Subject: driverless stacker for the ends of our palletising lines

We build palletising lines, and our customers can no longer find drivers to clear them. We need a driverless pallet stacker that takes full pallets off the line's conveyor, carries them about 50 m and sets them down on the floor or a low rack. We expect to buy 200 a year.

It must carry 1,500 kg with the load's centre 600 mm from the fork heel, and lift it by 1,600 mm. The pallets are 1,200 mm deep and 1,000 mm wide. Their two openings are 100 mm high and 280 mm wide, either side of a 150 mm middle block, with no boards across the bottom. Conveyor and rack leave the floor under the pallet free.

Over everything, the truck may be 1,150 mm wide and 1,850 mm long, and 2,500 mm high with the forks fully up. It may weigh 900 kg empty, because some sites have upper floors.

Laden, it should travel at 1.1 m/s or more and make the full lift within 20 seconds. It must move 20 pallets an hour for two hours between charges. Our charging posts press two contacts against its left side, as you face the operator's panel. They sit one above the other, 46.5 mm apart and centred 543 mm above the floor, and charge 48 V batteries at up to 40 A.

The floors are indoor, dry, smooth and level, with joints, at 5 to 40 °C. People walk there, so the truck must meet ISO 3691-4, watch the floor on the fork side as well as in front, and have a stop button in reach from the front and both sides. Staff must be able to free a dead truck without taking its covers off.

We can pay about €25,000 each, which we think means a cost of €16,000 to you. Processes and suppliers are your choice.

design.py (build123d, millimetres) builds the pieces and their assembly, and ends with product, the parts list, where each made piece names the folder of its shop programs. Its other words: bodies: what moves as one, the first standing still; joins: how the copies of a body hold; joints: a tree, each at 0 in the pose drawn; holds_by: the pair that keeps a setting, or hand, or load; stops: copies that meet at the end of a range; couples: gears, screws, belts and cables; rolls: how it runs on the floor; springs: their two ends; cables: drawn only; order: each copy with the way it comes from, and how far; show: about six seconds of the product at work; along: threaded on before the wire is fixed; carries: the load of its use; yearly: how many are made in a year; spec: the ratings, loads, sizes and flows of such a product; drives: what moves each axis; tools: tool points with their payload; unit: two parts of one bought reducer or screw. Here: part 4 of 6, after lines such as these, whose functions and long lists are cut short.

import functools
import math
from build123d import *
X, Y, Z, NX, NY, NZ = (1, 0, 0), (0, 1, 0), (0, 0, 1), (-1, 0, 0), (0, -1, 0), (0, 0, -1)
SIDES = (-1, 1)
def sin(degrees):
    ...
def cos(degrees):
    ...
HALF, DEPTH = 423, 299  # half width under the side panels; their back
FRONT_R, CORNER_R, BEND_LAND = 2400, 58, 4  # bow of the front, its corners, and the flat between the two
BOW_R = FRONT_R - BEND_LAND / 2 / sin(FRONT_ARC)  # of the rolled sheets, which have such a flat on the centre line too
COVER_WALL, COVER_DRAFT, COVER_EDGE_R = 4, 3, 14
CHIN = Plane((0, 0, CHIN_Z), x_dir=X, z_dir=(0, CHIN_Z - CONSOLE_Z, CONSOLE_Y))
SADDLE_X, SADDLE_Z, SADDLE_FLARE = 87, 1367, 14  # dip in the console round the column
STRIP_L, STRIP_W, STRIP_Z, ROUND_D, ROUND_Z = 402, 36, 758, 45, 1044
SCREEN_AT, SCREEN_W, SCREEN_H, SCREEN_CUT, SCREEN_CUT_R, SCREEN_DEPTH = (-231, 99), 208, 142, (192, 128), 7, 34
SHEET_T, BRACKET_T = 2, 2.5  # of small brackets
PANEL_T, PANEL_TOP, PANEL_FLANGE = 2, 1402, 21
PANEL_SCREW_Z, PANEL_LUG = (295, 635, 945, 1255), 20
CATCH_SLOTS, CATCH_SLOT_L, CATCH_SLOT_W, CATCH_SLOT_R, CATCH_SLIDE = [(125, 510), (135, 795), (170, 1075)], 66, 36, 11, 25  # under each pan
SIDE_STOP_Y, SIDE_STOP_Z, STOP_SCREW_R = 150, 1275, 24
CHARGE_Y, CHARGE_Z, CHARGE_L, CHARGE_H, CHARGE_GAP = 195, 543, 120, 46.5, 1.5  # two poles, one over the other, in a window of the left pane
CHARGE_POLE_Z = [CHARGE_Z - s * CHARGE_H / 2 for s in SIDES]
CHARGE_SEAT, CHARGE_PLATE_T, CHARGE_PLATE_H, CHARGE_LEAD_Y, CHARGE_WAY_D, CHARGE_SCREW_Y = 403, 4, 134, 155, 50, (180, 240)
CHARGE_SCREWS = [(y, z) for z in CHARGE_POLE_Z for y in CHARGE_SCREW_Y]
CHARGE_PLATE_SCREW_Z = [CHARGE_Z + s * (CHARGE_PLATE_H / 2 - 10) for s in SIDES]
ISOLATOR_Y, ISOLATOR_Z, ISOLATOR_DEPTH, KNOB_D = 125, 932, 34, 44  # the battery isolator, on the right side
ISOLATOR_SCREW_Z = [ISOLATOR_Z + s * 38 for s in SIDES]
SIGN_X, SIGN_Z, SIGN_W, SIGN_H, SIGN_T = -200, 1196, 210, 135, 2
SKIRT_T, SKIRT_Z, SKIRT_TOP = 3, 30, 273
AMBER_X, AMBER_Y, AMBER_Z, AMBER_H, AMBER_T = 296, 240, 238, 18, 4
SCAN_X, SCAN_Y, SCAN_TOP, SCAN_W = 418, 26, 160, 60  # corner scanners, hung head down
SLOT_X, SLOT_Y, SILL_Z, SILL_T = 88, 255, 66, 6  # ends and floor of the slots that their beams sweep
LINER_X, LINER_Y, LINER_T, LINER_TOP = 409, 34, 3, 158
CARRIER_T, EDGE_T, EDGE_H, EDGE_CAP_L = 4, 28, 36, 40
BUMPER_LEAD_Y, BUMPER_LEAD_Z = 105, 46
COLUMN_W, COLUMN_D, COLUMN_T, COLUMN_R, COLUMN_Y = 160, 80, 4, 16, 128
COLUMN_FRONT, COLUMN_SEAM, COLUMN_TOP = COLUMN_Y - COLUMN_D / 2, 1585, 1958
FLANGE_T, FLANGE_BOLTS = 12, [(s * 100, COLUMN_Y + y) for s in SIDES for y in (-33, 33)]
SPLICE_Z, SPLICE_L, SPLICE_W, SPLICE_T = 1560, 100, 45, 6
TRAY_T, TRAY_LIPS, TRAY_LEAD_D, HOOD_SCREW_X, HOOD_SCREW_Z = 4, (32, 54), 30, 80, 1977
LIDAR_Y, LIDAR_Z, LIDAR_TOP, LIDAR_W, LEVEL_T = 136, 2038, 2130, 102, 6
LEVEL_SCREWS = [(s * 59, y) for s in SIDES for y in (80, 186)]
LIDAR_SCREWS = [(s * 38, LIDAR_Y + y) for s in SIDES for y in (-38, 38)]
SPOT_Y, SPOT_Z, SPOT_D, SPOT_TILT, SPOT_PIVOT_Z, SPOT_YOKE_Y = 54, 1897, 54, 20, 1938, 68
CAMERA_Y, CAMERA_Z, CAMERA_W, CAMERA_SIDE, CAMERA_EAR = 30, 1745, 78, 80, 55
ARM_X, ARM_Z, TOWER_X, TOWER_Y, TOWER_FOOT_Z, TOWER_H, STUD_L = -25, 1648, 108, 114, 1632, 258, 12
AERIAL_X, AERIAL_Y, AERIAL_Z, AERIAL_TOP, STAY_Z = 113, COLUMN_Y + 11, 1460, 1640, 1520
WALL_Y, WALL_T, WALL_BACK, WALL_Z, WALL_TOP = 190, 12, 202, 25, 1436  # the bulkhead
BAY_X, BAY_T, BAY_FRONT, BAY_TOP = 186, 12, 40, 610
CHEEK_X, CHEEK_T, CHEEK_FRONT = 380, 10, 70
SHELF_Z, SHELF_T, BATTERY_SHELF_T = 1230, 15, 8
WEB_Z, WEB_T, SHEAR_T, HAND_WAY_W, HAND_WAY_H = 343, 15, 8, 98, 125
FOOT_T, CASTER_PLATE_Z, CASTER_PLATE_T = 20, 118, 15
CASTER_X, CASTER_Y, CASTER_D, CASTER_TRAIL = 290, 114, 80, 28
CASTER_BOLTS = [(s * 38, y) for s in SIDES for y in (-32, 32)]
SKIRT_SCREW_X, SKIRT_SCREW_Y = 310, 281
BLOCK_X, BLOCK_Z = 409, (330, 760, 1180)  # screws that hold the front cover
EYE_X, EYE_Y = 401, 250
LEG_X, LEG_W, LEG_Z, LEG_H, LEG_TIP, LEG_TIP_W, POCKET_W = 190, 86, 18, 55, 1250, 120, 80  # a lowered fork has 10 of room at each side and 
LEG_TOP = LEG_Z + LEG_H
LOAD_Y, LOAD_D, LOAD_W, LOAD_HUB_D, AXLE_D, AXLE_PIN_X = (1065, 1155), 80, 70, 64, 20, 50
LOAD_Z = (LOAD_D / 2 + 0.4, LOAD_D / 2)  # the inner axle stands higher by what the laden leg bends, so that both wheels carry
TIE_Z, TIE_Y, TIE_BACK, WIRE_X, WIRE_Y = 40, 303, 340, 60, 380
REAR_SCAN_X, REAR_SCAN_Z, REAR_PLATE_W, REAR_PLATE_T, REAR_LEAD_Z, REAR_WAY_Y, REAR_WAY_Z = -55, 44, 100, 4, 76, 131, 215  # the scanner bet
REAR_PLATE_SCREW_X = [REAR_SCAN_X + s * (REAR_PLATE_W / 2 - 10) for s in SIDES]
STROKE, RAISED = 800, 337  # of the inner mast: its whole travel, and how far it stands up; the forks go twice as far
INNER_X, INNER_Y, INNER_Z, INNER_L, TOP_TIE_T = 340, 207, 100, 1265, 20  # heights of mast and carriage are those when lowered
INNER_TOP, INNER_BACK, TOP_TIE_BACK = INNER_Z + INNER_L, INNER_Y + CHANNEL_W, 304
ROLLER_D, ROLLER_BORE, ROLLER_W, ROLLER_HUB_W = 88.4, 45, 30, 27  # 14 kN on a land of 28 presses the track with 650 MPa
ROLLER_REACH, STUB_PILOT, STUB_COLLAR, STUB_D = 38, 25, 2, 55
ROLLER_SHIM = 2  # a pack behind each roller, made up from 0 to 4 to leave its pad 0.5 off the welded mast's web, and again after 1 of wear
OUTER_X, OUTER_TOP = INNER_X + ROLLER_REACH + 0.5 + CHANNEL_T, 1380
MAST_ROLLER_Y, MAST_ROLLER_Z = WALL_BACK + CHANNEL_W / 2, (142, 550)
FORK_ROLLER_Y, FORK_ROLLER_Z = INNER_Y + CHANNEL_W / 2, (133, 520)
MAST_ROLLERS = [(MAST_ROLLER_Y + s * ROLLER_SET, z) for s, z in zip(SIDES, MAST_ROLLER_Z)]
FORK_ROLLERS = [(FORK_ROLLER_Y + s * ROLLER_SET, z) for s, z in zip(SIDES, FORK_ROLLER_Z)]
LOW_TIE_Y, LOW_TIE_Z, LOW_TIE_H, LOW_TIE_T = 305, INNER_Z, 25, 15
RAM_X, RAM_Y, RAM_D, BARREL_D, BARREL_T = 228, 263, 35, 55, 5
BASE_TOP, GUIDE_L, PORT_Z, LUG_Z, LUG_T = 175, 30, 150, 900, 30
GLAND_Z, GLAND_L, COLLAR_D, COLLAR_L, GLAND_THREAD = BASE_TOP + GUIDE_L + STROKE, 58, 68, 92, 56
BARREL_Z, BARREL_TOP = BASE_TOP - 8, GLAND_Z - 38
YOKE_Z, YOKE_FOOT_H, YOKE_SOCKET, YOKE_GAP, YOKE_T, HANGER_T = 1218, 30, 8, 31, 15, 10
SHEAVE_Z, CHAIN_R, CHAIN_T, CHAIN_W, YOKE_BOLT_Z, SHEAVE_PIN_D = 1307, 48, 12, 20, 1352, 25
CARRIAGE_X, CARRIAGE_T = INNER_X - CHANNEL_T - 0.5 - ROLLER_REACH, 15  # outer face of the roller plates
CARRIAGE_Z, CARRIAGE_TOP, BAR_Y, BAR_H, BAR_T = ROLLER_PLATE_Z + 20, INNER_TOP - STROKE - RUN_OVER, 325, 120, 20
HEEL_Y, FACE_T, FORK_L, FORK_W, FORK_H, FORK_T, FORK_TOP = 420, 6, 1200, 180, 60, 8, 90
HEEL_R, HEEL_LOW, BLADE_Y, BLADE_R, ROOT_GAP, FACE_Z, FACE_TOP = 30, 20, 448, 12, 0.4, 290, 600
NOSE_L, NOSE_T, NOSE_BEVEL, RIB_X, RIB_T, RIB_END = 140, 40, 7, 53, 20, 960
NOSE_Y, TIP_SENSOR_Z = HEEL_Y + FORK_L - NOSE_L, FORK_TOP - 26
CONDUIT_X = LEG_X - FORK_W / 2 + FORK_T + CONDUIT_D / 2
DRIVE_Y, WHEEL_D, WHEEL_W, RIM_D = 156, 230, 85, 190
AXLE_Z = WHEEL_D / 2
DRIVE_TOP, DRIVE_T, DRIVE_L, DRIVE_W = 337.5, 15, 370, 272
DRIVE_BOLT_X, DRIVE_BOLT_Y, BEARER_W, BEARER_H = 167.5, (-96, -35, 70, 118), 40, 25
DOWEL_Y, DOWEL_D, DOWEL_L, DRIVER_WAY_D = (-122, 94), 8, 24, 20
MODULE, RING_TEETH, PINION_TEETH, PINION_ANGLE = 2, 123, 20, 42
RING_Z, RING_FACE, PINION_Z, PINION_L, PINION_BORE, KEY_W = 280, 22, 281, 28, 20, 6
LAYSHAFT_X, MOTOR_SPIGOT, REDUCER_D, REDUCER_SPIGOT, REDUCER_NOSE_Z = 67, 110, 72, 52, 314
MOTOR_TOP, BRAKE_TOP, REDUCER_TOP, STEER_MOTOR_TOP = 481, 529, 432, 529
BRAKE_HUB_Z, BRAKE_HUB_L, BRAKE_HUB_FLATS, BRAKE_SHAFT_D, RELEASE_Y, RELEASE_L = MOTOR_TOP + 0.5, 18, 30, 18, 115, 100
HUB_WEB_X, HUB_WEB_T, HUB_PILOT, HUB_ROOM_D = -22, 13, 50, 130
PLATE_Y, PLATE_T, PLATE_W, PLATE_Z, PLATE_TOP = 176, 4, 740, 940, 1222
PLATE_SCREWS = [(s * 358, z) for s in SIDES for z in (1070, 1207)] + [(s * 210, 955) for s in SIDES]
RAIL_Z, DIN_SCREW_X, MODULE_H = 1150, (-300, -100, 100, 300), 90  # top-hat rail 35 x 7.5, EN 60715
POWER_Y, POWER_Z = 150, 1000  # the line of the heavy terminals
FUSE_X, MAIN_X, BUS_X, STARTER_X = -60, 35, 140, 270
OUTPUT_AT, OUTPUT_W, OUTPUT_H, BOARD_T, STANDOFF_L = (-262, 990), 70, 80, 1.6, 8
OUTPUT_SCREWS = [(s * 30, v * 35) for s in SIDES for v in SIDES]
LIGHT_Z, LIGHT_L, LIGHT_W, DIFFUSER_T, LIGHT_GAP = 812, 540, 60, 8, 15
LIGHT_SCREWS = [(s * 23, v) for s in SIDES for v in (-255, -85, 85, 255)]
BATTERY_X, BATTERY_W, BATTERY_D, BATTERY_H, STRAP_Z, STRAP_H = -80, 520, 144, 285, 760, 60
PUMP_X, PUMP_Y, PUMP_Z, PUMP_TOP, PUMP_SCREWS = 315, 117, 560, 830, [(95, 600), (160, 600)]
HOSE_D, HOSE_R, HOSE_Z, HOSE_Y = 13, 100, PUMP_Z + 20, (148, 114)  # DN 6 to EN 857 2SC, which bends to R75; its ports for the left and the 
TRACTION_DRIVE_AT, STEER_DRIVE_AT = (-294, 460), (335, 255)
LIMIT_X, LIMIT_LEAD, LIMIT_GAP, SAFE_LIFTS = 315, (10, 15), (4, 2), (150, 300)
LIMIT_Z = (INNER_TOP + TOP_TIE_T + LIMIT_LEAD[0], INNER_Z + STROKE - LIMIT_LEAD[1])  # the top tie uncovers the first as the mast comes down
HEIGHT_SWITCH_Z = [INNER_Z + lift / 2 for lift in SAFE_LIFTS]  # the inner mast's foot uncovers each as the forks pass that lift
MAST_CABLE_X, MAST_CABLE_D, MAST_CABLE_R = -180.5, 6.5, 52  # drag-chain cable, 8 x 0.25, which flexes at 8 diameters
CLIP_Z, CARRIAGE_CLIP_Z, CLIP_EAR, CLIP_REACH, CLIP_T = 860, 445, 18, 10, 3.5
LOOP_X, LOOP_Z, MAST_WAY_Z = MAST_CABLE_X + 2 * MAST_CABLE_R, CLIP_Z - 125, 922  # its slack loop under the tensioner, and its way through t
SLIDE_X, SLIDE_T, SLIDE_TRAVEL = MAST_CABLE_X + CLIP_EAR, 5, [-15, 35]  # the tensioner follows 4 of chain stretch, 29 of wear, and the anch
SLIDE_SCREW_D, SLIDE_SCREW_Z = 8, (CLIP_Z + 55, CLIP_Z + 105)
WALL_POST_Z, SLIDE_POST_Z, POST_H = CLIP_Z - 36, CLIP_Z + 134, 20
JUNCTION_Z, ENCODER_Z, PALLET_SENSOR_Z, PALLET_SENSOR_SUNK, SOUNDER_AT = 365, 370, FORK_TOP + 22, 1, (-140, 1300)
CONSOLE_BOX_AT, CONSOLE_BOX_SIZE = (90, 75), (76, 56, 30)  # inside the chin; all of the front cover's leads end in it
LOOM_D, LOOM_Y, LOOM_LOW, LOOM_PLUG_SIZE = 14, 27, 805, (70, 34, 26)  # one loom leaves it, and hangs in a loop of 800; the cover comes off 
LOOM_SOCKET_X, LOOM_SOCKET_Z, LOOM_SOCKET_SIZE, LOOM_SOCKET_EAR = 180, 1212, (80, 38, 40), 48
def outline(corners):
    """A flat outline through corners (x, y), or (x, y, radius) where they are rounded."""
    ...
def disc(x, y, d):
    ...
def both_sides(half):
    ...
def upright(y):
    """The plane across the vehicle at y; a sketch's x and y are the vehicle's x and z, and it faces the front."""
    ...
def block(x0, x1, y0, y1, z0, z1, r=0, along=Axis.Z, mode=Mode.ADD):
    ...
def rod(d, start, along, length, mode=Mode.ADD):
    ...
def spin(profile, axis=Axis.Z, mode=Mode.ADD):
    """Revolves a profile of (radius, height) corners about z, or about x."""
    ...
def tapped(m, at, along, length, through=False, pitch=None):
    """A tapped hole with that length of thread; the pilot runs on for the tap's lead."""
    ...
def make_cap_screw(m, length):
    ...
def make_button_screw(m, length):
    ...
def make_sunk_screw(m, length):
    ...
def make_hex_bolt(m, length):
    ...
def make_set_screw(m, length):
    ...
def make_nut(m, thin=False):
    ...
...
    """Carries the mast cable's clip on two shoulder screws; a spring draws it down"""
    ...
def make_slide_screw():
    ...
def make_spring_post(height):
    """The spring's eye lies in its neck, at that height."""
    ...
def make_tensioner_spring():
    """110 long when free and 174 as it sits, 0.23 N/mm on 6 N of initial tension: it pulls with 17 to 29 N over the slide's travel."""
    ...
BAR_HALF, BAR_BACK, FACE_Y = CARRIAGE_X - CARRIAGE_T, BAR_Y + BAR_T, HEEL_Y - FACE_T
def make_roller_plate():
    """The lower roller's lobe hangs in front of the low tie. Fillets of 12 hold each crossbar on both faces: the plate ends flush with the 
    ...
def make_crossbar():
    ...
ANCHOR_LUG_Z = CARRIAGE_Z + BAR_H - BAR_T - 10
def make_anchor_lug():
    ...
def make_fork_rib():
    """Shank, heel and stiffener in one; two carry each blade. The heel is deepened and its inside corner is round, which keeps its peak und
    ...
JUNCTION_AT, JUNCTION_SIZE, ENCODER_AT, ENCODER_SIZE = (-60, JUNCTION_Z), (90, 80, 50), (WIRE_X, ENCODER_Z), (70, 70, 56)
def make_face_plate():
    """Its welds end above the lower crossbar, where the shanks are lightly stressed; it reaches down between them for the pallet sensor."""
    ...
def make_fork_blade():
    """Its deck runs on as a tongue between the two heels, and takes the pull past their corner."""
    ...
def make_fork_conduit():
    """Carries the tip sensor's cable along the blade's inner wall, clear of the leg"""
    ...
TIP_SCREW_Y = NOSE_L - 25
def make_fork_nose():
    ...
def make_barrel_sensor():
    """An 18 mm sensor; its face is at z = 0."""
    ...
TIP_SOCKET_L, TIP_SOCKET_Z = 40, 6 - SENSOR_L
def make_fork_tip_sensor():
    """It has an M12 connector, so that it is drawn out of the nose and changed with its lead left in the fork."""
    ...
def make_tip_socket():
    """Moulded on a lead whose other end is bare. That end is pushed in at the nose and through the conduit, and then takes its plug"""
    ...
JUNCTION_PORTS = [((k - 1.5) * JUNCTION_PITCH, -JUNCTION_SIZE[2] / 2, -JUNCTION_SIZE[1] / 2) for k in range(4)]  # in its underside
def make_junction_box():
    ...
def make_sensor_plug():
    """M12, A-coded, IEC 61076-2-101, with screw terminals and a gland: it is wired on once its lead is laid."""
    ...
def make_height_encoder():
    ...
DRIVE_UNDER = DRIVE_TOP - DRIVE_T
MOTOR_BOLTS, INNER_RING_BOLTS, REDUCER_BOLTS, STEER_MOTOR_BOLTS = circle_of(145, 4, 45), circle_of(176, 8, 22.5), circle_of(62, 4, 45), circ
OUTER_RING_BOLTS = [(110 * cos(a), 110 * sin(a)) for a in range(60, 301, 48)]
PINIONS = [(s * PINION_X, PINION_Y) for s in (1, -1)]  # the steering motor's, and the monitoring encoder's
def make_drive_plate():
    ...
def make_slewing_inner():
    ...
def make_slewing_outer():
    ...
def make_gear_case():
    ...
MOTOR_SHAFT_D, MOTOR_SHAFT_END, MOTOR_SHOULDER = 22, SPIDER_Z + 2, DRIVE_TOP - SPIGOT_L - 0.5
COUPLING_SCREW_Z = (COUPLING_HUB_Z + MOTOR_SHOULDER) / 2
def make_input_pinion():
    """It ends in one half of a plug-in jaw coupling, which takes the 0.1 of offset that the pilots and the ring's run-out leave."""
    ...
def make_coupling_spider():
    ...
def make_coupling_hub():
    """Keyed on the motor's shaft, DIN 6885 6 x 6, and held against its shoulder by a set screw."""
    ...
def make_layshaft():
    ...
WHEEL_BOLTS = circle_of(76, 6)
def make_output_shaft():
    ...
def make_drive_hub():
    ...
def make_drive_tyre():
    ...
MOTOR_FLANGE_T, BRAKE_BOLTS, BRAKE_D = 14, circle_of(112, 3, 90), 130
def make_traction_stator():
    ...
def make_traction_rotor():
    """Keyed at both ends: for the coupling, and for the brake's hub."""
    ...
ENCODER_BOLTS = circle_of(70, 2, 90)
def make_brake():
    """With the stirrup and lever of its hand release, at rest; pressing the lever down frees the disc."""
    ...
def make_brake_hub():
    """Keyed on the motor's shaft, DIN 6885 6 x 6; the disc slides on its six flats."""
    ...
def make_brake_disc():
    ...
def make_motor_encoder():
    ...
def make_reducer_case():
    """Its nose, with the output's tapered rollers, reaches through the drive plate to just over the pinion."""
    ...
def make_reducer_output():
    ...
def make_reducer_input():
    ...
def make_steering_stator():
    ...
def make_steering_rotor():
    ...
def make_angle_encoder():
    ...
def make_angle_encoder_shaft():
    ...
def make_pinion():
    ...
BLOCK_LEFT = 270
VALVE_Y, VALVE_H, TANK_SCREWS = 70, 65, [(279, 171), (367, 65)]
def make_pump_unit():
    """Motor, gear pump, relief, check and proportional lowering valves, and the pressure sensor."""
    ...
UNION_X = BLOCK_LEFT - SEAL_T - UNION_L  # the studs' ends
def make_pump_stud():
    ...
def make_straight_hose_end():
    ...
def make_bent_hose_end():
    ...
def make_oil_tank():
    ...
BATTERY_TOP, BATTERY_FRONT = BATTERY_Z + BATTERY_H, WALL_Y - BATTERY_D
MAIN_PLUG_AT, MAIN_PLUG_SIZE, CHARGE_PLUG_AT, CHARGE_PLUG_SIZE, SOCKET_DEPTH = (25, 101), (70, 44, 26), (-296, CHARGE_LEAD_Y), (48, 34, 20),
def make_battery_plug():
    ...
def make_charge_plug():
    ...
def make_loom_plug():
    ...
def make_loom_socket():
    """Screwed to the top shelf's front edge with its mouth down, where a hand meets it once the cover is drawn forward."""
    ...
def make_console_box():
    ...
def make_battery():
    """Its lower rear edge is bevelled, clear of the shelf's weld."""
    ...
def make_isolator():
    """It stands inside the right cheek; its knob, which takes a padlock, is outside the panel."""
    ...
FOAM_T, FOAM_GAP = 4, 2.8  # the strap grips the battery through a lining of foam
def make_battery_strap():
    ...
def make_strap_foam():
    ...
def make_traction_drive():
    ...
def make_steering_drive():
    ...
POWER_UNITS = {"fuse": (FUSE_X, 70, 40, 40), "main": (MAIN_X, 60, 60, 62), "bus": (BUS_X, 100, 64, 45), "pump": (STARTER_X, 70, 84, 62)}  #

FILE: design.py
POWER_SCREWS = [(x, POWER_Z + v * (h / 2 + 7)) for x, w, h, d in POWER_UNITS.values() for v in SIDES]
OUTPUT_STANDOFFS = [(OUTPUT_AT[0] + u, OUTPUT_AT[1] + v) for u, v in OUTPUT_SCREWS]
ELECTRICS_HOLES = [*[tapped(4, (x, -PLATE_T / 2, z), Y, PLATE_T, True) for x, z in POWER_SCREWS + [(x, RAIL_Z) for x in DIN_SCREW_X]], *[tapped(3, (x, -PLATE_T / 2, z), Y, PLATE_T, True) for x, z in OUTPUT_STANDOFFS]]


def make_electrics_plate():
    """Its lower corners are cut back, to pass the isolator."""
    x, z = CHEEK_X - ISOLATOR_DEPTH - 6, ISOLATOR_Z + 54
    shape = outline(both_sides([(x, PLATE_Z, 8), (x, z, 8), (PLATE_W / 2, z, 8), (PLATE_W / 2, PLATE_TOP, 8)]))
    return plate(shape, PLATE_T, ELECTRICS_HOLES, [disc(x, z, 7) for x, z in PLATE_SCREWS], Plane.XZ)


def power_unit(name, can=0):
    x, w, h, d = POWER_UNITS[name]
    with BuildPart() as unit:
        block(-w / 2, w / 2, -d + can, 0, -h / 2, h / 2, 5, Axis.Y)
        block(-12, 12, -3, 0, -h / 2 - 13, h / 2 + 13, 5, Axis.Y)
        if can:
            rod(w - 10, (0, can - d, 0), NY, can)
        for v in SIDES:
            rod(4.5, (0, 0, v * (h / 2 + 7)), NY, 3, Mode.SUBTRACT)
    return unit.part


def make_main_fuse():
    return power_unit("fuse")


def make_contactor():
    return power_unit("main", can=22)


def make_pump_controller():
    return power_unit("pump")


def make_bus_block():
    return power_unit("bus")


DIN_H, DIN_HALF = 7.5, 350


def make_din_rail():
    hat = [(13.5, 0), (13.5, 6.5), (17.5, 6.5), (17.5, DIN_H), (12.5, DIN_H), (12.5, 1)]
    corners = [(-d, z) for z, d in hat] + [(-d, -z) for z, d in hat[::-1]]
    with BuildPart() as rail:
        extrude(Plane.YZ * outline(corners), DIN_HALF, both=True)
        for x in DIN_SCREW_X:
            rod(4.5, (x, 0, 0), NY, 1, Mode.SUBTRACT)
    return rail.part


MODULES = {"fuse": (-350, -332, 70), "converter": (-329, -262, 90), "safety": (-255, -165, 100), "relay": (-160, -115, 100), "radio": (-108, -13, 80), "computer": (60, 180, 80), "controller": (190, 340, 75)}  # from x, to x, deep


def rail_module(name):
    """A unit that clips on the top-hat rail."""
    x0, x1, deep = MODULES[name]
    with BuildPart() as module:
        block(x0, x1, -DIN_H - deep, -DIN_H, -MODULE_H / 2, MODULE_H / 2, 3, Axis.Y)
        for s in SIDES:
            jaw = [(-DIN_H, s * 17.5), (-6.5, s * 17.5), (-6.5, s * 16.9), (-4, s * 17.7), (-4, s * 21), (-DIN_H, s * 21)]
            extrude(Plane.YZ.offset(x0 + 5) * outline(jaw), x1 - x0 - 10)
            block(x0 + 5, x1 - 5, -DIN_H - deep, 8 - DIN_H - deep, s * 30 - 7, s * 30 + 7, mode=Mode.SUBTRACT)
    return module.part


def make_control_fuse():
    return rail_module("fuse")


def make_converter():
    return rail_module("converter")


def make_safety_controller():
    return rail_module("safety")


def make_safety_relay():
    return rail_module("relay")


def make_radio():
    return rail_module("radio")


def make_computer():
    return rail_module("computer")


def make_vehicle_controller():
    return rail_module("controller")


def make_output_board():
    return bare_board(OUTPUT_W, OUTPUT_H, OUTPUT_SCREWS)


def make_sounder():
    with BuildPart() as sounder:
        block(-10, 10, -39, 39, 0, 3, 8)
        spin([(0, 0), (22, 0), (22, 15, 3), (5, 15), (5, 10), (0, 10)])
        for v in SIDES:
            rod(4.5, (0, v * SOUNDER_EAR, 0), Z, 3, Mode.SUBTRACT)
    return sounder.part


# ================================================================ places
def facing(at, z, x=None):
    return Location(Plane(at, x_dir=x, z_dir=z))


def both_ways(x=0, y=0, z=0):
    """A piece turned over for the left side, and as it is for the right."""
    return [Pos(-x, y, z) * Rot(Y=180), Pos(x, y, z)]


def pair(x, y=0, z=0):
    return [Pos(s * x, y, z) for s in SIDES]


def turned_round(x, y=0, z=0):
    return [Pos(-x, y, z) * Rot(Z=180), Pos(x, y, z)]


def on(place, x=0, y=0, z=0, along=Z):
    """A point and a direction of a placed piece."""
    at = (place * Pos(x, y, z)).position
    return tuple(at), tuple((place * Pos(x, y, z) * Pos(*along)).position - at)


def on_bow(s, x, z):
    """Inside a side panel's bow; its x points to the centre line and its y into the body."""
    (x, y), turn, _ = body_path(0, math.degrees(math.asin((x - BEND_LAND / 2) / BOW_R)), DEPTH)
    return facing((s * x, y, z), (0, 0, -s), (-s * cos(turn), -sin(turn), 0))


MAST, FORKS, DRIVE = Pos(Z=RAISED), Pos(Z=2 * RAISED), Pos(Y=DRIVE_Y)
RAMS = pair(RAM_X, RAM_Y)
LOAD_WHEELS = [facing((s * LEG_X, y, z), X, Z) for s in SIDES for y, z in zip(LOAD_Y, LOAD_Z)]
LOAD_BEARINGS = [wheel * Pos(Z=z) for wheel in LOAD_WHEELS for z in (-HUB_HALF, HUB_SEAT)]
CASTERS = pair(CASTER_X, CASTER_Y)
PANEL_LUGS = [Pos(s * PANEL_SCREW_X, DEPTH - PANEL_LUG / 2, z) for s in SIDES for z in PANEL_SCREW_Z]
PANEL_CLIPS = [on_bow(s, x + CATCH_BACK, z) for s in SIDES for x, z in CATCH_SLOTS]
STUBS = [MAST * facing((s * INNER_X, y, z), (s, 0, 0)) for s in SIDES for y, z in MAST_ROLLERS]
STUBS += [FORKS * facing((s * CARRIAGE_X, y, z), (s, 0, 0)) for s in SIDES for y, z in FORK_ROLLERS]
SHEAVES = [MAST * facing((s * RAM_X, RAM_Y, SHEAVE_Z), (-s, 0, 0)) for s in SIDES]
PULLEY_SCREW = SHEAVES[0] * Pos(Z=PIN_HALF + PIN_HEAD)
PULLEY = MAST * facing((MAST_CABLE_X, RAM_Y, SHEAVE_Z), X)
NUT_6, NUT_12, ANCHOR_LIFT, PINION_WASHER_T = 5.2, 10.8, 25, 3
ANCHOR_SEATS = [(Pos(s * RAM_X, RAM_Y - CHAIN_R, LUG_Z + LUG_T), LUG_T) for s in SIDES]
ANCHOR_SEATS += [(FORKS * Pos(s * RAM_X, RAM_Y + CHAIN_R, ANCHOR_LUG_Z + BAR_T), BAR_T) for s in SIDES]
PINION_TURNS = [a + 180 - 180 / PINION_TEETH + a * RING_TEETH / PINION_TEETH for a in (-PINION_ANGLE, PINION_ANGLE - 180)]
STEERER, MONITOR = (DRIVE * Pos(x, y) for x, y in PINIONS)
PINION_SHAFTS = [place * Rot(Z=turn) for place, turn in zip((STEERER, MONITOR), PINION_TURNS)]
DRIVE_WHEEL = DRIVE * Pos(Z=AXLE_Z) * Rot(Y=90)
SCANNERS = [Location((-SCAN_X, SCAN_Y, 0), (0, 0, -135)), SCANNER]
DIFFUSER_Y = COVER_WALL + FRONT_R - math.sqrt(FRONT_R**2 - (LIGHT_W / 2) ** 2)
LIGHT_Y = DIFFUSER_Y + DIFFUSER_T + LIGHT_GAP + BOARD_T
LIGHT_BOARD, OUTPUT_BOARD = Location(upright(LIGHT_Y)) * Pos(Y=LIGHT_Z), Location(upright(PLATE_Y - STANDOFF_L)) * Pos(*OUTPUT_AT)
SCREEN = FIELD_PLANE * Location(SCREEN_AT)
SCREEN_CLAMP = SCREEN * Pos(Z=-SCREEN_DEPTH - SCREEN_DRAW - SHEET_T)
STOPS = [FRONT_STOP, *[facing((s * (HALF + PANEL_T), SIDE_STOP_Y, SIDE_STOP_Z), (s, 0, 0)) for s in SIDES]]
CHARGE_POLES = [facing((-CHARGE_SEAT - CHARGE_PLATE_T, CHARGE_Y, z), NX, NY) for z in CHARGE_POLE_Z]
PORTS = [facing((s * RAM_X, BURST_Y, PORT_Z), Y, X) for s in SIDES]  # at each burst valve's shoulder
PUMP_STUDS = [facing((BLOCK_LEFT - SEAL_T, y, HOSE_Z), X, Y) for y in HOSE_Y]
SEALS = [place * Pos(Z=z) for z in (0, -BURST_L - SEAL_T, -BURST_L - BANJO_GRIP) for place in PORTS] + PUMP_STUDS
JUNCTION = Pos(JUNCTION_AT[0], FACE_Y, JUNCTION_Z)
RELEASE_HEAD = BRAKE_TOP + 3 + RELEASE_L
DIN = Pos(0, PLATE_Y, RAIL_Z)
CONSOLE_BOX = CHIN.offset(-COVER_WALL) * Location(CONSOLE_BOX_AT)
LOOM_SOCKET = facing((LOOM_SOCKET_X, CHEEK_FRONT - LOOM_SOCKET_SIZE[1] / 2, LOOM_SOCKET_Z), NZ, X)
CLIPS = [Pos(LOOP_X, WALL_BACK, CLIP_Z), Pos(MAST_CABLE_X, WALL_BACK + SLIDE_T, CLIP_Z), FORKS * Pos(MAST_CABLE_X, BAR_Y, CARRIAGE_CLIP_Z) * Rot(Z=180)]
SPRING_EYES = [[SLIDE_X, WALL_BACK + POST_H, z] for z in (WALL_POST_Z, SLIDE_POST_Z)]
SPACER_L, GUIDE_SEAT, SENSOR_GAP = WALL_Y - PLATE_Y - PLATE_T, 14, 2
SENSORS = [
    *[facing((LIMIT_X, INNER_Y - gap, z), Y) for z, gap in zip(LIMIT_Z, LIMIT_GAP)],
    FORKS * facing((0, HEEL_Y - PALLET_SENSOR_SUNK, PALLET_SENSOR_Z), Y),
    *[FORKS * facing((s * LEG_X, NOSE_Y + NOSE_L - SENSOR_GAP, TIP_SENSOR_Z), Y) for s in SIDES],
]
HEIGHT_SWITCHES = [facing((-LIMIT_X, INNER_Y - SENSOR_GAP, z), Y) for z in HEIGHT_SWITCH_Z]

CAP, BUTTON, SUNK, HEX, SET = "ISO4762", "ISO7380", "ISO10642", "ISO4017", "ISO4026"
MAKE_SCREW = {CAP: make_cap_screw, BUTTON: make_button_screw, SUNK: make_sunk_screw, HEX: make_hex_bolt, SET: make_set_screw}
# Screws into metal, the glands and the four sensors in the bulkhead are set with medium threadlocker, for which no piece or join stands
SCREWS = {  # standard, thread, length; for each, the point under its head and the way it is driven
    "Caster screw": (CAP, 8, 20, [on(c, x, y, CASTER_UNDER) for c in CASTERS for x, y in CASTER_BOLTS]),
    "Module screw": (CAP, 12, 40, [on(DRIVE, s * DRIVE_BOLT_X, y, DRIVE_TOP + BEARER_H, NZ) for s in SIDES for y in DRIVE_BOLT_Y]),
    "Ring screw": (CAP, 10, 30, [on(DRIVE, x, y, DRIVE_TOP, NZ) for x, y in INNER_RING_BOLTS]),
    "Gear case screw": (CAP, 8, 25, [on(DRIVE, x, y, RING_Z - 14) for x, y in OUTER_RING_BOLTS]),
    "Wheel screw": (CAP, 10, 25, [on(DRIVE, HUB_WEB_X - HUB_WEB_T, y, AXLE_Z + z, X) for y, z in WHEEL_BOLTS]),
    "Traction motor screw": (CAP, 8, 25, [on(DRIVE, x, y, DRIVE_TOP + MOTOR_FLANGE_T, NZ) for x, y in MOTOR_BOLTS]),
    "Coupling screw": (SET, 5, 12, [on(DRIVE, 0, -MOTOR_SHAFT_D / 2 - 12, COUPLING_SCREW_Z, Y)]),
    "Brake screw": (CAP, 6, 60, [on(DRIVE, x, y, BRAKE_TOP, NZ) for x, y in BRAKE_BOLTS]),
    "Encoder screw": (CAP, 4, 10, [on(DRIVE, x, y, BRAKE_TOP + 3, NZ) for x, y in ENCODER_BOLTS]),
    "Reducer screw": (CAP, 5, 25, [on(place, x, y, DRIVE_UNDER) for place in (STEERER, MONITOR) for x, y in REDUCER_BOLTS]),
    "Steering motor screw": (CAP, 5, 16, [on(STEERER, x, y, REDUCER_TOP + 8, NZ) for x, y in STEER_MOTOR_BOLTS]),
    "Pinion screw": (CAP, 6, 16, [on(place, z=PINION_Z - PINION_WASHER_T) for place in (STEERER, MONITOR)]),
    "Guard screw": (BUTTON, 5, 10, [((s * (BAY_X + BAY_T / 2), BAY_BACK + GUARD_T, z), NY) for s in SIDES for z in GUARD_SCREW_Z]),
    "Release bolt": (HEX, 8, RELEASE_L, [on(DRIVE, 0, RELEASE_Y, RELEASE_HEAD, NZ)]),
    "Rear scanner screw": (BUTTON, 4, 10, [((REAR_SCAN_X, TIE_BACK, z), Y) for z in REAR_SCANNER_SCREW_Z]),
    "Scanner plate screw": (BUTTON, 6, 12, [((x, TIE_BACK + REAR_PLATE_T, TIE_Z), NY) for x in REAR_PLATE_SCREW_X]),
    "Lug screw": (CAP, 10, 30, [((x, WALL_Y, z), Y) for x, z in LUG_SCREWS]),
    "Guide screw": (CAP, 12, 30, [on(MAST * ram, z=BASE_TOP + GUIDE_SEAT) for ram in RAMS]),
    "Plunger screw": (CAP, 12, 35, [on(MAST * ram, z=YOKE_Z + YOKE_SEAT + WASHER_12[2], along=NZ) for ram in RAMS]),
    "Yoke screw": (SUNK, 8, 25, [on(MAST, s * RAM_X + v * YOKE_CHEEK_X, INNER_Y + 0.24, YOKE_BOLT_Z, Y) for s in SIDES for v in SIDES]),
    "Pin set screw": (SET, 6, 16, [on(MAST, s * (RAM_X - YOKE_CHEEK_X), RAM_Y + PIN_R + 16, SHEAVE_Z, NY) for s in SIDES]),
    "Pad screw": (SUNK, 6, 20, [on(stub, z=ROLLER_REACH - PAD_WEAR, along=NZ) for stub in STUBS]),
    "Low tie screw": (CAP, 8, 25, [on(MAST, s * x, INNER_BACK + LOW_TIE_T, LOW_TIE_MID, NY) for s in SIDES for x in LOW_TIE_SCREW_X]),
    "Carriage box screw": (CAP, 5, 8, [on(FORKS, x, FACE_Y - 3, z, Y) for x, z in ears(JUNCTION_AT, JUNCTION_SIZE) + ears(ENCODER_AT, ENCODER_SIZE)]),
    "Tip sensor screw": (SET, 5, 5, [on(FORKS, s * LEG_X, NOSE_Y + TIP_SCREW_Y, FORK_TOP - NOSE_T) for s in SIDES]),
    "Wire bolt": (HEX, 6, 16, [((WIRE_X, WIRE_Y, TIE_Z + FOOT_T / 2), NZ)]),
    "Clip screw": (BUTTON, 5, 8, [on(clip, CLIP_EAR, CLIP_T, 0, NY) for clip in CLIPS]),
    "Drive screw": (CAP, 5, 12, [((x, y - 3, z), Y) for y, places in ((WALL_Y, DRIVE_SCREWS), (CHEEK_FRONT, STEER_DRIVE_SCREWS)) for x, z in places]),
    "Pump screw": (CAP, 10, 25, [((CHEEK_OUT, y, z), NX) for y, z in PUMP_SCREWS]),
    "Tank screw": (CAP, 6, 75, [((x, y, PUMP_Z + VALVE_H), NZ) for x, y in TANK_SCREWS]),
    "Strap screw": (CAP, 6, 12, [((x, WALL_Y - 2, z), Y) for x, z in STRAP_SCREWS]),
    "Battery plug screw": (CAP, 5, 45, [((*MAIN_PLUG_AT, BATTERY_TOP + MAIN_PLUG_SIZE[2]), NZ)]),
    "Charge plug screw": (CAP, 5, 40, [((*CHARGE_PLUG_AT, BATTERY_TOP + CHARGE_PLUG_SIZE[2]), NZ)]),
    "Isolator screw": (CAP, 5, 20, [((CHEEK_OUT, ISOLATOR_Y, z), NX) for z in ISOLATOR_SCREW_Z]),
    "Plate screw": (CAP, 6, 20, [((x, PLATE_Y, z), Y) for x, z in PLATE_SCREWS]),
    "Power unit screw": (CAP, 4, 8, [((x, PLATE_Y - 3, z), Y) for x, z in POWER_SCREWS]),
    "DIN rail screw": (BUTTON, 4, 6, [((x, PLATE_Y - 1, RAIL_Z), Y) for x in DIN_SCREW_X]),
    "Output board screw": (CAP, 3, 6, [on(OUTPUT_BOARD, u, v, BOARD_T, NZ) for u, v in OUTPUT_SCREWS]),
    "Light board screw": (CAP, 3, 6, [on(LIGHT_BOARD, u, v) for u, v in LIGHT_SCREWS]),
    "Sounder screw": (CAP, 4, 10, [((x, WALL_BACK + 3, z), NY) for x, z in SOUNDER_SCREWS]),
    "Column screw": (CAP, 10, 25, [((x, y, COLUMN_FOOT), NZ) for x, y in FLANGE_BOLTS]),
    "Splice screw": (BUTTON, 6, 12, [((x + s * 2 * k, y, z), (-s, 0, 0)) for s in SIDES for k, (x, y, z) in enumerate(splice_screws(s))]),
    "Levelling screw": (HEX, 6, 90, [((x, y, COLUMN_TOP), Z) for x, y in LEVEL_SCREWS]),
    "Lidar screw": (CAP, 5, 12, [((x, y, LIDAR_Z - LEVEL_T), Z) for x, y in LIDAR_SCREWS]),
    "Hood screw": (BUTTON, 5, 10, HOOD_SCREWS),
    "Blanking screw": (BUTTON, 5, 6, [(hole["at"], hole["along"]) for hole in BLANKED]),
    "Spot yoke screw": (BUTTON, 4, 6, [((x, y + 4, COLUMN_TOP - 2), Z) for x, y in SPOT_YOKE_SCREWS]),
    "Spot screw": (CAP, 5, 10, [((s * (SPOT_LUG_W / 2 + 2), SPOT_YOKE_Y, SPOT_PIVOT_Z), (-s, 0, 0)) for s in SIDES]),
    "Camera bracket screw": (BUTTON, 4, 8, [((0, COLUMN_FRONT - BRACKET_T, CAMERA_Z + v), Y) for v in (-23, 23)]),
    "Camera screw": (BUTTON, 4, 8, [((s * (CAMERA_W / 2 + BRACKET_T), y, z), (-s, 0, 0)) for s in SIDES for y, z in CAMERA_PIVOTS]),
    "Scanner screw": (BUTTON, 4, 10, [on(place, -SCAN_W / 2 - LINER_T, 0, t["from"][2], X) for place in SCANNERS for t in SCANNER_THREADS]),
    "Bumper screw": (BUTTON, 5, 12, [((x, y, SKIRT_Z - CARRIER_T), Z) for x, y in RAIL_SCREWS]),
    "Skirt screw": (BUTTON, 6, 16, [place for s in SIDES for place in (((s * HALF, SKIRT_SCREW_Y, LEG_TOP + FOOT_T / 2), (-s, 0, 0)), ((s * SKIRT_SCREW_X, LINER_Y, SKIRT_SCREW_Z), Y))]),
    "Screen screw": (CAP, 4, 8, [on(SCREEN_CLAMP, t["from"][0]) for t in SCREEN_THREADS]),
    "Loom socket screw": (CAP, 5, 12, [((LOOM_SOCKET_X + s * LOOM_SOCKET_EAR, CHEEK_FRONT - 3, SHELF_Z + SHELF_T / 2), Y) for s in SIDES]),
    "Loom plug screw": (CAP, 5, 45, [on(LOOM_SOCKET, z=LOOM_PLUG_SIZE[2], along=NZ)]),
    "Cover screw": (CAP, 6, 20, [((s * BLOCK_X, WALL_BACK, z), NY) for s in SIDES for z in BLOCK_Z]),
    "Charge screw": (BUTTON, 4, 10, [((-CHARGE_SEAT, y, z), NX) for y, z in CHARGE_SCREWS]),
    "Charge plate screw": (BUTTON, 6, 12, [((-CHARGE_SEAT - CHARGE_PLATE_T, WALL_Y + WALL_T / 2, z), X) for z in CHARGE_PLATE_SCREW_Z]),
    "Stop screw": (BUTTON, 3, 4, [(hole["at"], hole["along"]) for s in SIDES for hole in stop_screws(s)]),
    "Panel screw": (BUTTON, 6, 12, [((s * PANEL_SCREW_X, DEPTH + PANEL_T, z), NY) for s in SIDES for z in PANEL_SCREW_Z]),
}


def screws(name):
    standard, m, length, places = SCREWS[name]
    return [facing(at, -Vector(along)) * MAKE_SCREW[standard](m, length) for at, along in places]


if __name__ == "__main__":
    assembly = Compound(children=[
        Pos(Y=WALL_Y + WALL_T / 2) * make_bulkhead(),  # Bulkhead-1
        *[p * make_leg() for p in pair(LEG_X, 0, LEG_Z + LEG_H / 2)],  # Leg
        *[p * make_mast_foot() for p in both_ways(z=LEG_TOP + FOOT_T / 2)],  # Mast foot
        Pos(Z=TIE_Z) * make_leg_tie(),  # Leg tie-1
        *[p * make_bay_wall() for p in pair(BAY_X + BAY_T / 2)],  # Bay wall
        *[p * make_drive_bearer() for p in both_ways(BAY_X - BEARER_W / 2, DRIVE_Y, DRIVE_TOP + BEARER_H / 2)],  # Drive bearer
        *[p * make_caster_plate() for p in both_ways(z=CASTER_PLATE_Z + CASTER_PLATE_T / 2)],  # Caster plate
        *[p * make_cheek() for p in pair(CHEEK_X + CHEEK_T / 2)],  # Cheek
        *[p * make_bay_web() for p in both_ways(z=WEB_Z + WEB_T / 2)],  # Bay web
        *[p * make_shear_plate() for p in turned_round(0, CHEEK_FRONT + SHEAR_T / 2)],  # Shear plate
        Pos(Z=BAY_TOP + BATTERY_SHELF_T / 2) * make_battery_shelf(),  # Battery shelf-1
        Pos(Z=SHELF_Z + SHELF_T / 2) * make_top_shelf(),  # Top shelf-1

        *[p * make_outer_upright() for p in both_ways(OUTER_X, MAST_ROLLER_Y, OUTER_MID)],  # Outer upright
        *[p * make_panel_lug() for p in PANEL_LUGS],  # Panel lug
        *[p * make_eye_plate() for p in both_ways(z=OUTER_TOP + EYE_PLATE_T / 2)],  # Eye plate
        *[p * make_eyebolt() for p in pair(EYE_X, EYE_Y, OUTER_TOP + EYE_PLATE_T)],  # Eyebolt
        Pos(Z=BAY_TOP - BAY_T / 2) * make_bay_roof(),  # Bay roof-1
        Pos(Y=BAY_BACK + GUARD_T) * make_drive_guard(),  # Drive guard-1
        facing((REAR_SCAN_X, BAY_BACK + GUARD_T, REAR_LEAD_Z), NY) * make_grommet(GUARD_T),  # Guard grommet-1
        Pos(Y=TIE_BACK + REAR_PLATE_T / 2) * make_scanner_plate(),  # Scanner plate-1
        REAR_SCANNER * make_corner_scanner(),  # Rear scanner-1
        REAR_SCANNER * make_scanner_window(),  # Rear scanner window-1
        *[p * make_load_hub() for p in LOAD_WHEELS],  # Load hub
        *[p * make_load_tyre() for p in LOAD_WHEELS],  # Load tyre
        *[p * make_load_axle() for p in LOAD_WHEELS],  # Load axle
        *[p * Pos(Z=-HUB_SEAT) * make_bearing_spacer() for p in LOAD_WHEELS],  # Bearing spacer
        *[p * Pos(Z=z) * make_wheel_shim() for p in LOAD_WHEELS for z in (-HUB_HALF - SHIM[2], HUB_HALF)],  # Wheel shim
        *[p * make_ring(BEARING_6204[0], BEARING_6204_SPLIT, BEARING_6204[2]) for p in LOAD_BEARINGS],  # Wheel bearing inner
        *[p * make_ring(BEARING_6204_SPLIT + 0.1, *BEARING_6204[1:]) for p in LOAD_BEARINGS],  # Wheel bearing outer
        *[Pos(s * LEG_X + AXLE_PIN_X, y, LEG_TOP - 51) * make_lock_pin() for s in SIDES for y in LOAD_Y],  # Lock pin
        *[p * make_caster_housing() for p in CASTERS],  # Caster housing
        *[p * make_caster_fork() for p in CASTERS],  # Caster fork
        *[p * Pos(Z=SPRING_Z) * make_caster_spring() for p in CASTERS],  # Caster spring
        *[p * facing((0, CASTER_TRAIL, CASTER_D / 2), X) * make_caster_wheel() for p in CASTERS],  # Caster wheel
        DRIVE * Pos(Z=DRIVE_TOP - DRIVE_T / 2) * make_drive_plate(),  # Drive plate-1
        *[DRIVE * Pos(DRIVE_BOLT_X, y, DRIVE_UNDER) * make_dowel() for y in DOWEL_Y],  # Module dowel
        DRIVE * make_slewing_inner(),  # Slewing inner-1
        DRIVE * make_slewing_outer(),  # Slewing outer-1
        DRIVE * make_gear_case(),  # Gear case-1
        DRIVE * make_input_pinion(),  # Input pinion-1
        DRIVE * Pos(X=LAYSHAFT_X) * make_layshaft(),  # Layshaft-1
        DRIVE * Pos(Z=AXLE_Z) * make_output_shaft(),  # Output shaft-1
        DRIVE_WHEEL * make_drive_hub(),  # Drive hub-1
        DRIVE_WHEEL * make_drive_tyre(),  # Drive tyre-1
        DRIVE * make_traction_stator(),  # Traction stator-1
        DRIVE * make_traction_rotor(),  # Traction rotor-1
        DRIVE * make_coupling_hub(),  # Coupling hub-1
        DRIVE * make_coupling_spider(),  # Coupling spider-1
        DRIVE * make_brake(),  # Brake-1
        DRIVE * Pos(Z=BRAKE_HUB_Z) * make_brake_hub(),  # Brake hub-1
        DRIVE * Pos(Z=BRAKE_HUB_Z + BRAKE_HUB_L) * make_circlip(BRAKE_SHAFT_D),  # Brake circlip-1
        DRIVE * Pos(Z=BRAKE_HUB_Z) * make_brake_disc(),  # Brake disc-1
        DRIVE * Pos(0, RELEASE_Y, BAY_TOP) * make_nut(8),  # Release nut-1
        DRIVE * make_motor_encoder(),  # Motor encoder-1
        STEERER * make_reducer_case(),  # Reducer case-1
        PINION_SHAFTS[0] * make_reducer_output(),  # Reducer output-1
        STEERER * make_reducer_input(),  # Reducer input-1
        STEERER * make_steering_stator(),  # Steering stator-1
        STEERER * make_steering_rotor(),  # Steering rotor-1
        MONITOR * make_angle_encoder(),  # Angle encoder-1
        PINION_SHAFTS[1] * make_angle_encoder_shaft(),  # Angle encoder shaft-1
        *[p * Pos(Z=PINION_Z) * make_pinion() for p in PINION_SHAFTS],  # Pinion
        *[p * Pos(Z=PINION_Z - PINION_WASHER_T) * make_ring(6.4, 26, PINION_WASHER_T) for p in PINION_SHAFTS],  # Pinion washer
        *[p * make_ram_base() for p in RAMS],  # Ram base
        *[p * Pos(Z=BARREL_Z) * make_barrel() for p in RAMS],  # Barrel
        *[p * make_ram_collar() for p in turned_round(RAM_X, RAM_Y)],  # Ram collar
        *[facing((s * (RAM_X - COLLAR_D / 2), RAM_Y, BLEED_Z), (-s, 0, 0)) * make_bleed_valve() for s in SIDES],  # Bleed valve
        *[p * Pos(Z=LUG_Z + LUG_T / 2) * make_ram_lug() for p in RAMS],  # Ram lug
        *[p * make_gland() for p in RAMS],  # Gland
        *[p * Pos(Z=GLAND_Z + 1) * make_gland_bush() for p in RAMS],  # Gland bush
        *[p * Pos(Z=O_RING_Z + O_RING_ROOM / 2) * make_o_ring() for p in RAMS],  # Gland O-ring
        *[p * Pos(Z=O_RING_Z + O_RING_ROOM) * make_back_up_ring() for p in RAMS],  # Back-up ring
        *[p * Pos(Z=ROD_SEAL_Z) * make_rod_seal() for p in RAMS],  # Rod seal
        *[p * Pos(Z=WIPER_Z) * make_wiper() for p in RAMS],  # Wiper
        *[p * make_bonded_seal() for p in SEALS],  # Bonded seal
        *[p * make_burst_valve() for p in PORTS],  # Burst valve
        *[p * make_hose_banjo() for p in pair(RAM_X, BANJO_Y, PORT_Z)],  # Hose banjo
        *[p * Pos(Z=-BURST_L - BANJO_GRIP) * make_banjo_bolt() for p in PORTS],  # Banjo bolt
        *[MAST * p * Pos(Z=PLUNGER_Z) * make_plunger() for p in RAMS],  # Plunger
        *[MAST * p * Pos(Z=BASE_TOP) * make_plunger_guide() for p in RAMS],  # Plunger guide
        MAST * both_ways(INNER_X, FORK_ROLLER_Y, INNER_MID)[0] * make_left_inner_upright(),  # Left inner upright-1
        MAST * both_ways(INNER_X, FORK_ROLLER_Y, INNER_MID)[1] * make_right_inner_upright(),  # Right inner upright-1
        MAST * Pos(Z=INNER_TOP + TOP_TIE_T / 2) * make_top_tie(),  # Top tie-1
        MAST * Pos(Z=LOW_TIE_MID) * make_low_tie(),  # Low tie-1
        *[MAST * p * make_yoke_hanger() for p in pair(RAM_X, INNER_Y + HANGER_T / 2)],  # Yoke hanger
        *[MAST * p * Pos(Z=YOKE_Z) * make_yoke_foot() for p in RAMS],  # Yoke foot
        *[MAST * p * Pos(Z=YOKE_Z + YOKE_SEAT) * make_ring(*WASHER_12) for p in RAMS],  # Plunger washer
        *[MAST * p * side * make_yoke_cheek() for p in RAMS for side in pair(YOKE_CHEEK_X)],  # Yoke cheek
        *[p * make_sheave() for p in SHEAVES],  # Sheave
        *[p * make_sheave_bearing_inner() for p in SHEAVES],  # Sheave bearing inner
        *[p * make_sheave_bearing_outer() for p in SHEAVES],  # Sheave bearing outer
        *[p * make_sheave_pin() for p in SHEAVES],  # Sheave pin
        *[p * Pos(Z=PIN_GROOVE_Z) * make_circlip(SHEAVE_PIN_D) for p in SHEAVES],  # Pin circlip
        PULLEY * make_cable_pulley(),  # Cable pulley-1
        PULLEY_SCREW * make_shoulder_screw(),  # Shoulder screw-1
        *[p * make_cable_clip() for p in CLIPS],  # Cable clip
        Pos(SLIDE_X, WALL_BACK + SLIDE_T / 2) * make_tensioner_slide(),  # Tensioner slide-1
        *[facing((SLIDE_X, WALL_BACK, z), Y) * make_slide_screw() for z in SLIDE_SCREW_Z],  # Slide screw
        facing((SLIDE_X, WALL_BACK, WALL_POST_Z), Y) * make_spring_post(POST_H),  # Wall post-1
        facing((SLIDE_X, WALL_BACK + SLIDE_T, SLIDE_POST_Z), Y) * make_spring_post(POST_H - SLIDE_T),  # Slide post-1
        Pos(*SPRING_EYES[0]) * make_tensioner_spring(),  # Tensioner spring-1
        *[p * make_roller_stub() for p in STUBS],  # Roller stub
        *[p * Pos(Z=STUB_COLLAR) * make_ring(ROLLER_BORE + 0.1, STUB_D, ROLLER_SHIM) for p in STUBS],  # Roller shim
        *[p * Pos(Z=ROLLER_SEAT) * make_roller_inner() for p in STUBS],  # Roller inner
        *[p * Pos(Z=ROLLER_SEAT) * make_roller_outer() for p in STUBS],  # Roller outer
        *[p * Pos(Z=ROLLER_SEAT + ROLLER_HUB_W) * make_thrust_pad() for p in STUBS],  # Thrust pad
        *[p * Pos(Z=ANCHOR_LIFT) * make_chain_anchor() for p, _ in ANCHOR_SEATS],  # Chain anchor
        *[p * Pos(Z=z) * make_nut(12) for p, t in ANCHOR_SEATS for z in (0, -t - NUT_12, -t - 2 * NUT_12)],  # Anchor nut
        *[FORKS * p * make_roller_plate() for p in pair(CARRIAGE_X - CARRIAGE_T / 2)],  # Roller plate
        *[FORKS * Pos(0, BAR_Y + BAR_T / 2, z) * make_crossbar() for z in (CARRIAGE_Z + BAR_H / 2, CARRIAGE_TOP - BAR_H / 2)],  # Crossbar
        *[FORKS * p * make_anchor_lug() for p in pair(RAM_X, RAM_Y + CHAIN_R, ANCHOR_LUG_Z + BAR_T / 2)],  # Anchor lug
        *[FORKS * p * side * make_fork_rib() for p in pair(LEG_X) for side in pair(RIB_X + RIB_T / 2)],  # Fork rib
        FORKS * Pos(Y=FACE_Y + FACE_T / 2) * make_face_plate(),  # Face plate-1
        *[FORKS * p * make_fork_blade() for p in pair(LEG_X)],  # Fork blade
        *[FORKS * facing((s * CONDUIT_X, BLADE_Y, TIP_SENSOR_Z), Y) * make_fork_conduit() for s in SIDES],  # Fork conduit
        *[FORKS * p * make_fork_nose() for p in pair(LEG_X, NOSE_Y, FORK_TOP)],  # Fork nose
        *[p * make_barrel_sensor() for p in SENSORS[:2]],  # Mast limit sensor
        *[p * make_barrel_sensor() for p in HEIGHT_SWITCHES],  # Height switch
        SENSORS[2] * make_barrel_sensor(),  # Pallet sensor-1
        FORKS * facing((0, FACE_Y, PALLET_SENSOR_Z), NY) * make_ring_nut(18),  # Sensor nut-1
        *[p * make_fork_tip_sensor() for p in SENSORS[3:]],  # Fork tip sensor
        *[p * Pos(Z=TIP_SOCKET_Z) * make_tip_socket() for p in SENSORS[3:]],  # Tip socket
        FORKS * JUNCTION * make_junction_box(),  # Junction box-1
        *[FORKS * JUNCTION * Pos(at) * make_sensor_plug() for at in JUNCTION_PORTS],  # Sensor plug
        FORKS * Pos(WIRE_X, FACE_Y, ENCODER_Z) * make_height_encoder(),  # Height encoder-1
        Location() * make_pump_unit(),  # Pump unit-1
        *[p * make_pump_stud() for p in PUMP_STUDS],  # Pump stud
        Pos(UNION_X, HOSE_Y[0], HOSE_Z) * make_straight_hose_end(),  # Straight hose end-1
        Pos(UNION_X, HOSE_Y[1], HOSE_Z) * make_bent_hose_end(),  # Bent hose end-1
        Location() * make_oil_tank(),  # Oil tank-1
        Location() * make_battery(),  # Battery-1
        Pos(*MAIN_PLUG_AT, BATTERY_TOP) * make_battery_plug(),  # Battery plug-1
        Pos(*CHARGE_PLUG_AT, BATTERY_TOP) * make_charge_plug(),  # Charge plug-1
        Pos(CHEEK_X, ISOLATOR_Y, ISOLATOR_Z) * make_isolator(),  # Isolator-1
        Pos(Z=STRAP_Z) * make_battery_strap(),  # Battery strap-1
        Pos(BATTERY_X, BATTERY_FRONT - FOAM_GAP, STRAP_Z) * make_strap_foam(),  # Strap foam-1
        facing((-CHEEK_OUT, CHARGE_LEAD_Y, CHARGE_Z), X) * make_grommet(CHEEK_T, CHARGE_WAY_D),  # Cheek grommet-1
        Pos(TRACTION_DRIVE_AT[0], WALL_Y, TRACTION_DRIVE_AT[1]) * make_traction_drive(),  # Traction drive-1
        Pos(STEER_DRIVE_AT[0], CHEEK_FRONT, STEER_DRIVE_AT[1]) * make_steering_drive(),  # Steering drive-1
        Pos(Y=PLATE_Y + PLATE_T / 2) * make_electrics_plate(),  # Electrics plate-1
        *[facing((x, WALL_Y, z), NY) * make_ring(6.4, 12, SPACER_L) for x, z in PLATE_SCREWS],  # Plate spacer
        Pos(FUSE_X, PLATE_Y, POWER_Z) * make_main_fuse(),  # Main fuse-1
        Pos(MAIN_X, PLATE_Y, POWER_Z) * make_contactor(),  # Contactor-1
        Pos(STARTER_X, PLATE_Y, POWER_Z) * make_pump_controller(),  # Pump controller-1
        Pos(BUS_X, PLATE_Y, POWER_Z) * make_bus_block(),  # Bus block-1
        DIN * make_din_rail(),  # DIN rail-1
        DIN * make_control_fuse(),  # Control fuse-1
        DIN * make_converter(),  # Converter-1
        DIN * make_safety_controller(),  # Safety controller-1
        DIN * make_safety_relay(),  # Safety relay-1
        DIN * make_radio(),  # Radio-1
        DIN * make_computer(),  # Computer-1
        DIN * make_vehicle_controller(),  # Vehicle controller-1
        OUTPUT_BOARD * make_output_board(),  # Output board-1
        *[OUTPUT_BOARD * Pos(u, v, -STANDOFF_L) * make_standoff(STANDOFF_L) for u, v in OUTPUT_SCREWS],  # Output standoff
        facing((SOUNDER_AT[0], WALL_BACK, SOUNDER_AT[1]), Y, X) * make_sounder(),  # Sounder-1
        Pos(Z=SHELF_Z + SHELF_T) * make_column_flange(),  # Column flange-1
        Location() * make_lower_column(),  # Lower column-1
        Pos(Z=SADDLE_Z) * make_column_apron(),  # Column apron-1
        Location() * make_upper_column(),  # Upper column-1
        *[p * make_splice() for p in pair(COLUMN_W / 2 - COLUMN_T - SPLICE_T / 2, COLUMN_Y, SPLICE_Z)],  # Splice
        Location() * make_head_tray(),  # Head tray-1
        facing((0, COLUMN_Y, COLUMN_TOP + TRAY_T), NZ) * make_grommet(TRAY_T, TRAY_LEAD_D),  # Tray grommet-1
        Location() * make_head_hood(),  # Head hood-1
        *[facing(Vector(at) + Vector(along) * (TRAY_T + HOOD_TAB_T / 2), along, (at[0], 0, 0)) * make_hood_tab() for at, along in HOOD_SCREWS],  # Hood tab
        Pos(Z=LIDAR_Z - LEVEL_T) * make_levelling_plate(),  # Levelling plate-1
        *[Pos(x, y, z) * make_nut(6) for z in (COLUMN_TOP + TRAY_T, LIDAR_Z - LEVEL_T - NUT_6, LIDAR_Z) for x, y in LEVEL_SCREWS],  # Levelling nut
        Pos(0, LIDAR_Y, LIDAR_Z) * make_lidar_base(),  # Lidar base-1
        Pos(0, LIDAR_Y, LIDAR_Z) * make_lidar_head(),  # Lidar head-1
        facing((SPOT_LEAD[0], COLUMN_FRONT, SPOT_LEAD[1]), Y) * make_grommet(COLUMN_T),  # Column grommet-1
        Location() * make_spot_yoke(),  # Spot yoke-1
        Location() * make_spot_lamp(),  # Spot lamp-1
        SPOT * make_spot_lens(),  # Spot lens-1
        Location() * make_camera_bracket(),  # Camera bracket-1
        Location() * make_camera(),  # Camera-1
        CAMERA * make_camera_window(),  # Camera window-1
        Pos(ARM_X, COLUMN_FRONT, ARM_Z) * make_ball_arm(),  # Ball arm-1
        facing((ARM_X, COLUMN_FRONT + COLUMN_T, ARM_Z), Y) * make_nut(6),  # Arm nut-1
        Pos(TOWER_X, TOWER_Y, TOWER_FOOT_Z) * make_tower_base(),  # Tower base-1
        Pos(TOWER_X, TOWER_Y, TOWER_FOOT_Z) * make_tower_lens(),  # Tower lens-1
        facing((COLUMN_W / 2 - COLUMN_T, TOWER_Y, TOWER_FOOT_Z), NX) * make_nut(12, thin=True),  # Tower nut-1
        *[p * make_aerial() for p in turned_round(COLUMN_W / 2, AERIAL_Y, AERIAL_Z)],  # Aerial
        *[facing((s * (COLUMN_W / 2 - COLUMN_T), AERIAL_Y, AERIAL_Z), (-s, 0, 0)) * make_nut(10, thin=True) for s in SIDES],  # Aerial nut
        *[p * make_aerial_stay() for p in turned_round(COLUMN_W / 2, AERIAL_Y, STAY_Z)],  # Aerial stay
        Location() * make_skirt(),  # Skirt-1
        *[Pos(X=x) * make_skirt_post() for x in (SKIRT_T - 2 * HALF, 0)],  # Skirt post
        *[p * make_sill() for p in both_ways(z=SILL_Z + SILL_T / 2)],  # Sill
        Location() * make_left_liner(),  # Left liner-1
        Location() * make_right_liner(),  # Right liner-1
        Pos(Z=SKIRT_Z - CARRIER_T) * make_bumper_carrier(),  # Bumper carrier-1
        Location() * make_left_brow(),  # Left brow-1
        Location() * make_right_brow(),  # Right brow-1
        *[p * make_amber_lens() for p in both_ways(z=AMBER_Z)],  # Amber lens
        *[p * make_amber_lamp() for p in both_ways(z=AMBER_Z)],  # Amber lamp
        *[p * make_corner_scanner() for p in SCANNERS],  # Corner scanner
        *[p * make_scanner_window() for p in SCANNERS],  # Scanner window
        *[facing((s * SCAN_LEAD_X, LINER_Y, SCAN_LEAD_Z), Y) * make_grommet(LINER_T) for s in SIDES],  # Liner grommet
        facing((-HALF, BUMPER_LEAD_Y, BUMPER_LEAD_Z), X) * make_grommet(SKIRT_T),  # Skirt grommet-1
        Location() * make_bumper_rail(),  # Bumper rail-1
        Location() * make_safety_edge(),  # Safety edge-1
        Location() * make_front_cover(),  # Front cover-1
        *[both_ways(BLOCK_FOOT, WALL_Y - BLOCK_SIDE / 2, z)[k] * make_cover_block() for k in (0, 1) for z in BLOCK_Z],  # Cover block

        *[facing((s * BLOCK_X, WALL_Y, z), Y) * make_insert() for s in SIDES for z in BLOCK_Z],  # Insert
        Location(upright(DIFFUSER_Y)) * Pos(Y=STRIP_Z) * make_strip_lens(),  # Strip lens-1
        Location(upright(DIFFUSER_Y)) * Pos(Y=ROUND_Z) * make_round_lens(),  # Round lens-1
        Location(upright(DIFFUSER_Y + DIFFUSER_T)) * Pos(Y=LIGHT_Z) * make_diffuser(),  # Diffuser-1
        *[facing((u, DIFFUSER_Y + DIFFUSER_T, LIGHT_Z + v), Y) * make_standoff(LIGHT_GAP) for u, v in LIGHT_SCREWS],  # Light standoff
        LIGHT_BOARD * make_light_board(),  # Light board-1
        SCREEN * make_screen(),  # Screen-1
        SCREEN * make_screen_glass(),  # Screen glass-1
        SCREEN_CLAMP * make_screen_clamp(),  # Screen clamp-1
        CONTROLS[0] * make_selector(),  # Selector-1
        CONTROLS[1] * make_key_switch(),  # Key switch-1
        CONTROLS[2] * make_start_button(),  # Start button-1
        CONTROLS[3] * make_network_socket(),  # Network socket-1
        CONTROLS[4] * make_usb_socket(),  # USB socket-1
        *[p * make_stop_button() for p in STOPS],  # Stop button
        *[p * Pos(Z=-4 - (PANEL_T if p in STOPS[1:] else COVER_WALL)) * make_ring_nut() for p in CONTROLS + STOPS],  # Ring nut
        CONSOLE_BOX * make_console_box(),  # Console box-1
        LOOM_SOCKET * make_loom_socket(),  # Loom socket-1
        LOOM_SOCKET * make_loom_plug(),  # Loom plug-1
        Location() * make_left_panel(),  # Left panel-1
        Location() * make_right_panel(),  # Right panel-1
        *[p * make_panel_clip() for p in PANEL_CLIPS],  # Panel clip
        Pos(Z=SIGN_Z - SIGN_H / 2) * make_name_plate(),  # Name plate-1
        Pos(X=-CHARGE_SEAT - CHARGE_PLATE_T / 2) * make_charge_plate(),  # Charge plate-1
        *[p * make_charge_base() for p in CHARGE_POLES],  # Charge base
        *[p * make_charge_contact() for p in CHARGE_POLES],  # Charge contact
        *screws("Caster screw"),  # Caster screw
        *screws("Module screw"),  # Module screw
        *screws("Ring screw"),  # Ring screw
